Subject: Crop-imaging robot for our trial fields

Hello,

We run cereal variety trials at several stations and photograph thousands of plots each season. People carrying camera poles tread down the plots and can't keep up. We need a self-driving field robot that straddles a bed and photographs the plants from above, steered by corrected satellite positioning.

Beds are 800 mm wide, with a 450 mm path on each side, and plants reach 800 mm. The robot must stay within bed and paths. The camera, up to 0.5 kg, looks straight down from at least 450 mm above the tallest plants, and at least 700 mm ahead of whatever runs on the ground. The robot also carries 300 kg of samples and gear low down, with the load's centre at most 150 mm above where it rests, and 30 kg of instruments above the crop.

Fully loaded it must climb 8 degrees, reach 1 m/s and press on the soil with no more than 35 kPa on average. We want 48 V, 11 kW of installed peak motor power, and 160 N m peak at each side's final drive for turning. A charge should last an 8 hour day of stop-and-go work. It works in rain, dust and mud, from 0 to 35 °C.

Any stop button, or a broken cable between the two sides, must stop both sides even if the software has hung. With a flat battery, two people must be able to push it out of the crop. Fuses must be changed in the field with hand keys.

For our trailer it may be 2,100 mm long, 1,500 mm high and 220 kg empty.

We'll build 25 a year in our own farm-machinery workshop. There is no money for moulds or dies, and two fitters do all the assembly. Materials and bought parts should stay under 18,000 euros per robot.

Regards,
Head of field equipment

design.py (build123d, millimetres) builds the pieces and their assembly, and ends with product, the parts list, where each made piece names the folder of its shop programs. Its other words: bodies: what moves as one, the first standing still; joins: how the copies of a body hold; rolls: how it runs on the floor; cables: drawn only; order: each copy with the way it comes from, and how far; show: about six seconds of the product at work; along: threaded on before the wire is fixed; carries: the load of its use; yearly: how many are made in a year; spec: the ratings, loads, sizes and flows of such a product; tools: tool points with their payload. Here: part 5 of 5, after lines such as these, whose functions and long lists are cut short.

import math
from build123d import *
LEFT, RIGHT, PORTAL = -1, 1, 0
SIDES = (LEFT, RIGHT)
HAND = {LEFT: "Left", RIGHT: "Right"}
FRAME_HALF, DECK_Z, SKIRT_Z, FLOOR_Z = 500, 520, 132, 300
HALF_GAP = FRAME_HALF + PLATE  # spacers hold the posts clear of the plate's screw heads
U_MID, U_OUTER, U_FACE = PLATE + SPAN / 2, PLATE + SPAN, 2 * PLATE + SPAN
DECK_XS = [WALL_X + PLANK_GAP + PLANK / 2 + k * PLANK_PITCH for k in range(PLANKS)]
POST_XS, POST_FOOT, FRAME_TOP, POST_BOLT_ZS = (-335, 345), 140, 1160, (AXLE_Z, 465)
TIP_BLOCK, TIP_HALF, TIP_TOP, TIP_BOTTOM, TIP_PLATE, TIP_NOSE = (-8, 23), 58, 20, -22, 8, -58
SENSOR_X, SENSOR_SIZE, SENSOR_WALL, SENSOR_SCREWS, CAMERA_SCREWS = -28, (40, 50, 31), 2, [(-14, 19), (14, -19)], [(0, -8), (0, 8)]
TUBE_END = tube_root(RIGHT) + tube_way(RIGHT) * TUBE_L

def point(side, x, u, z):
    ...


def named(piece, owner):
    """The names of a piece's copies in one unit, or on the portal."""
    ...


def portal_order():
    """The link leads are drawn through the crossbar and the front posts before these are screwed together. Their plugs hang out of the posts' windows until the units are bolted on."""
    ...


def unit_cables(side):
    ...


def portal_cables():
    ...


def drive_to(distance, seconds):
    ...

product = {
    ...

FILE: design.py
    "tools": [{"on": "Sensor housing-1", "at": [TUBE_END.X + SENSOR_X, 0, TUBE_END.Z + TIP_TOP - TIP_PLATE - SENSOR_SIZE[2]], "payload_kg": 0.5},
              *({"on": named("Profile", side)[16], "at": point(side, DECK_XS[5], U_MID, DECK_Z), "payload_kg": 150} for side in SIDES),
              {"on": "Crossbar-2", "at": [POST_XS[1], 0, FRAME_TOP], "payload_kg": 30}],
    # Its 300 kg ride on the two decks, their centre 150 above them at most; the top frame carries instruments, 30 kg at most. The whole then has its centre of mass
    # up to 600 high and 30 aft, over road wheels at 275 from the middle: the front lifts at 0.41 g. The controllers ramp the speed at 0.15 g, which would lift it on
    # 14 degrees, and keep their peak torque for skid turns. So the robot is rated for slopes of 10 degrees, or of 20 with nothing on decks and top frame.
    # Each control board has a tilt sensor: beyond 3 degrees it holds the speed to 0.5 m/s, and at the set limit it ramps to a stop and lets the robot only creep back.
    # The worst emergency stop within these limits (30 kg on the rear crossbar, decks empty, backing at full speed) still lifts an end, by up to 10 degrees; it balances at 25.
    "carries": [{"on": [p for side in SIDES for p in named("Profile", side)[11:]], "newtons": 2950}, {"on": named("Crossbar", PORTAL), "newtons": 300}],
    # Rails of each unit
    #   48 V, 37 A rated and 90 A peak, in 16 mm2: battery +, fuse 100 A, isolator, contactor, controller, battery -, all in the battery bay. The upper blue socket
    #   every stud has a boot. The 100 A fuse and the blade fuses stand right behind the name plate.
    #   48 V, 0.6 A at most: the key lead, from the contactor's battery stud to the controller. It charges the controller's capacitors once the isolator is on,
    #   and the control board closes the contactor only when the controller reports them charged.
    #   12 V, 10 A: converter (fed behind the isolator), terminal block, and from there the loom to the control board, the lower blue socket and the portal link.
    #   3.3 V, 0.5 A on the control board; 5 V for the encoder from the controller.
    # Through the cable entry and the drive's socket and plug pass the motor's three phases (10 mm2) and the grey lead of its encoder and thermistor, all from the
    #   controller, and the loom (12 V, CAN, contactor coil, stop wires). Controller: CAN lead from the terminal block.
    # Brake (1.7 A) and contactor coil (0.5 A, by the loom and the terminal block): one transistor and one 24 V suppressor each on the control board. Both are fed
    #   through the brake's release switch (in the brake's lead, 6 cores), the unit's own stop button and its stop relay. That relay's coil (35 mA) is fed by wire from
    #   the other unit: through the far switch and button, the portal link and the second contacts of the near ones. Either button, or a broken link, thus drops both
    #   contactors and sets both brakes in about 0.03 s without a processor, and neither unit can drive while a brake lever is lifted. A relay that has dropped
    #   picks up again only with its unit's toggle at park.
    # Toggle (run or park), gauge and antenna: one lead each to the control board.
    # Equipment box: both portal links (12 V and ground on two poles each, CAN, stop out, stop in; inside the front posts and the crossbar) end on the power board,
    #   which crosses the stop wires. The left gives 12 V 2 A to the computer, the right 12 V 2 A to the data socket, and either feeds the fan (0.1 A) and gives
    #   5 V 1 A with CAN to the autopilot, on a smaller plug that fits no 12 V header. The receiver (which reports to the autopilot), both cameras,
    #   the service port and the button hang on the computer.
    "cables": [*unit_cables(LEFT), *unit_cables(RIGHT), *portal_cables()],
    "order": portal_order(),
    "show": [drive_to(700, 1.5), {"move": {}, "seconds": 0.5}, drive_to(1400, 1.5), {"move": {}, "seconds": 0.5}, drive_to(0, 2.5)],
    "spec": {
        "grams": 170000,
        "size": [None, 2 * (HALF_GAP + U_FACE + 10), TUBE_END.Z + TIP_TOP],
        "volts": 48, "watts": 11000,  # the peak rating of the two motors; the controllers let 8.8 kW through
        "loads": [{"joint": f"{HAND[side].lower()} track", "newton_metres": 160} for side in SIDES],
    },
}
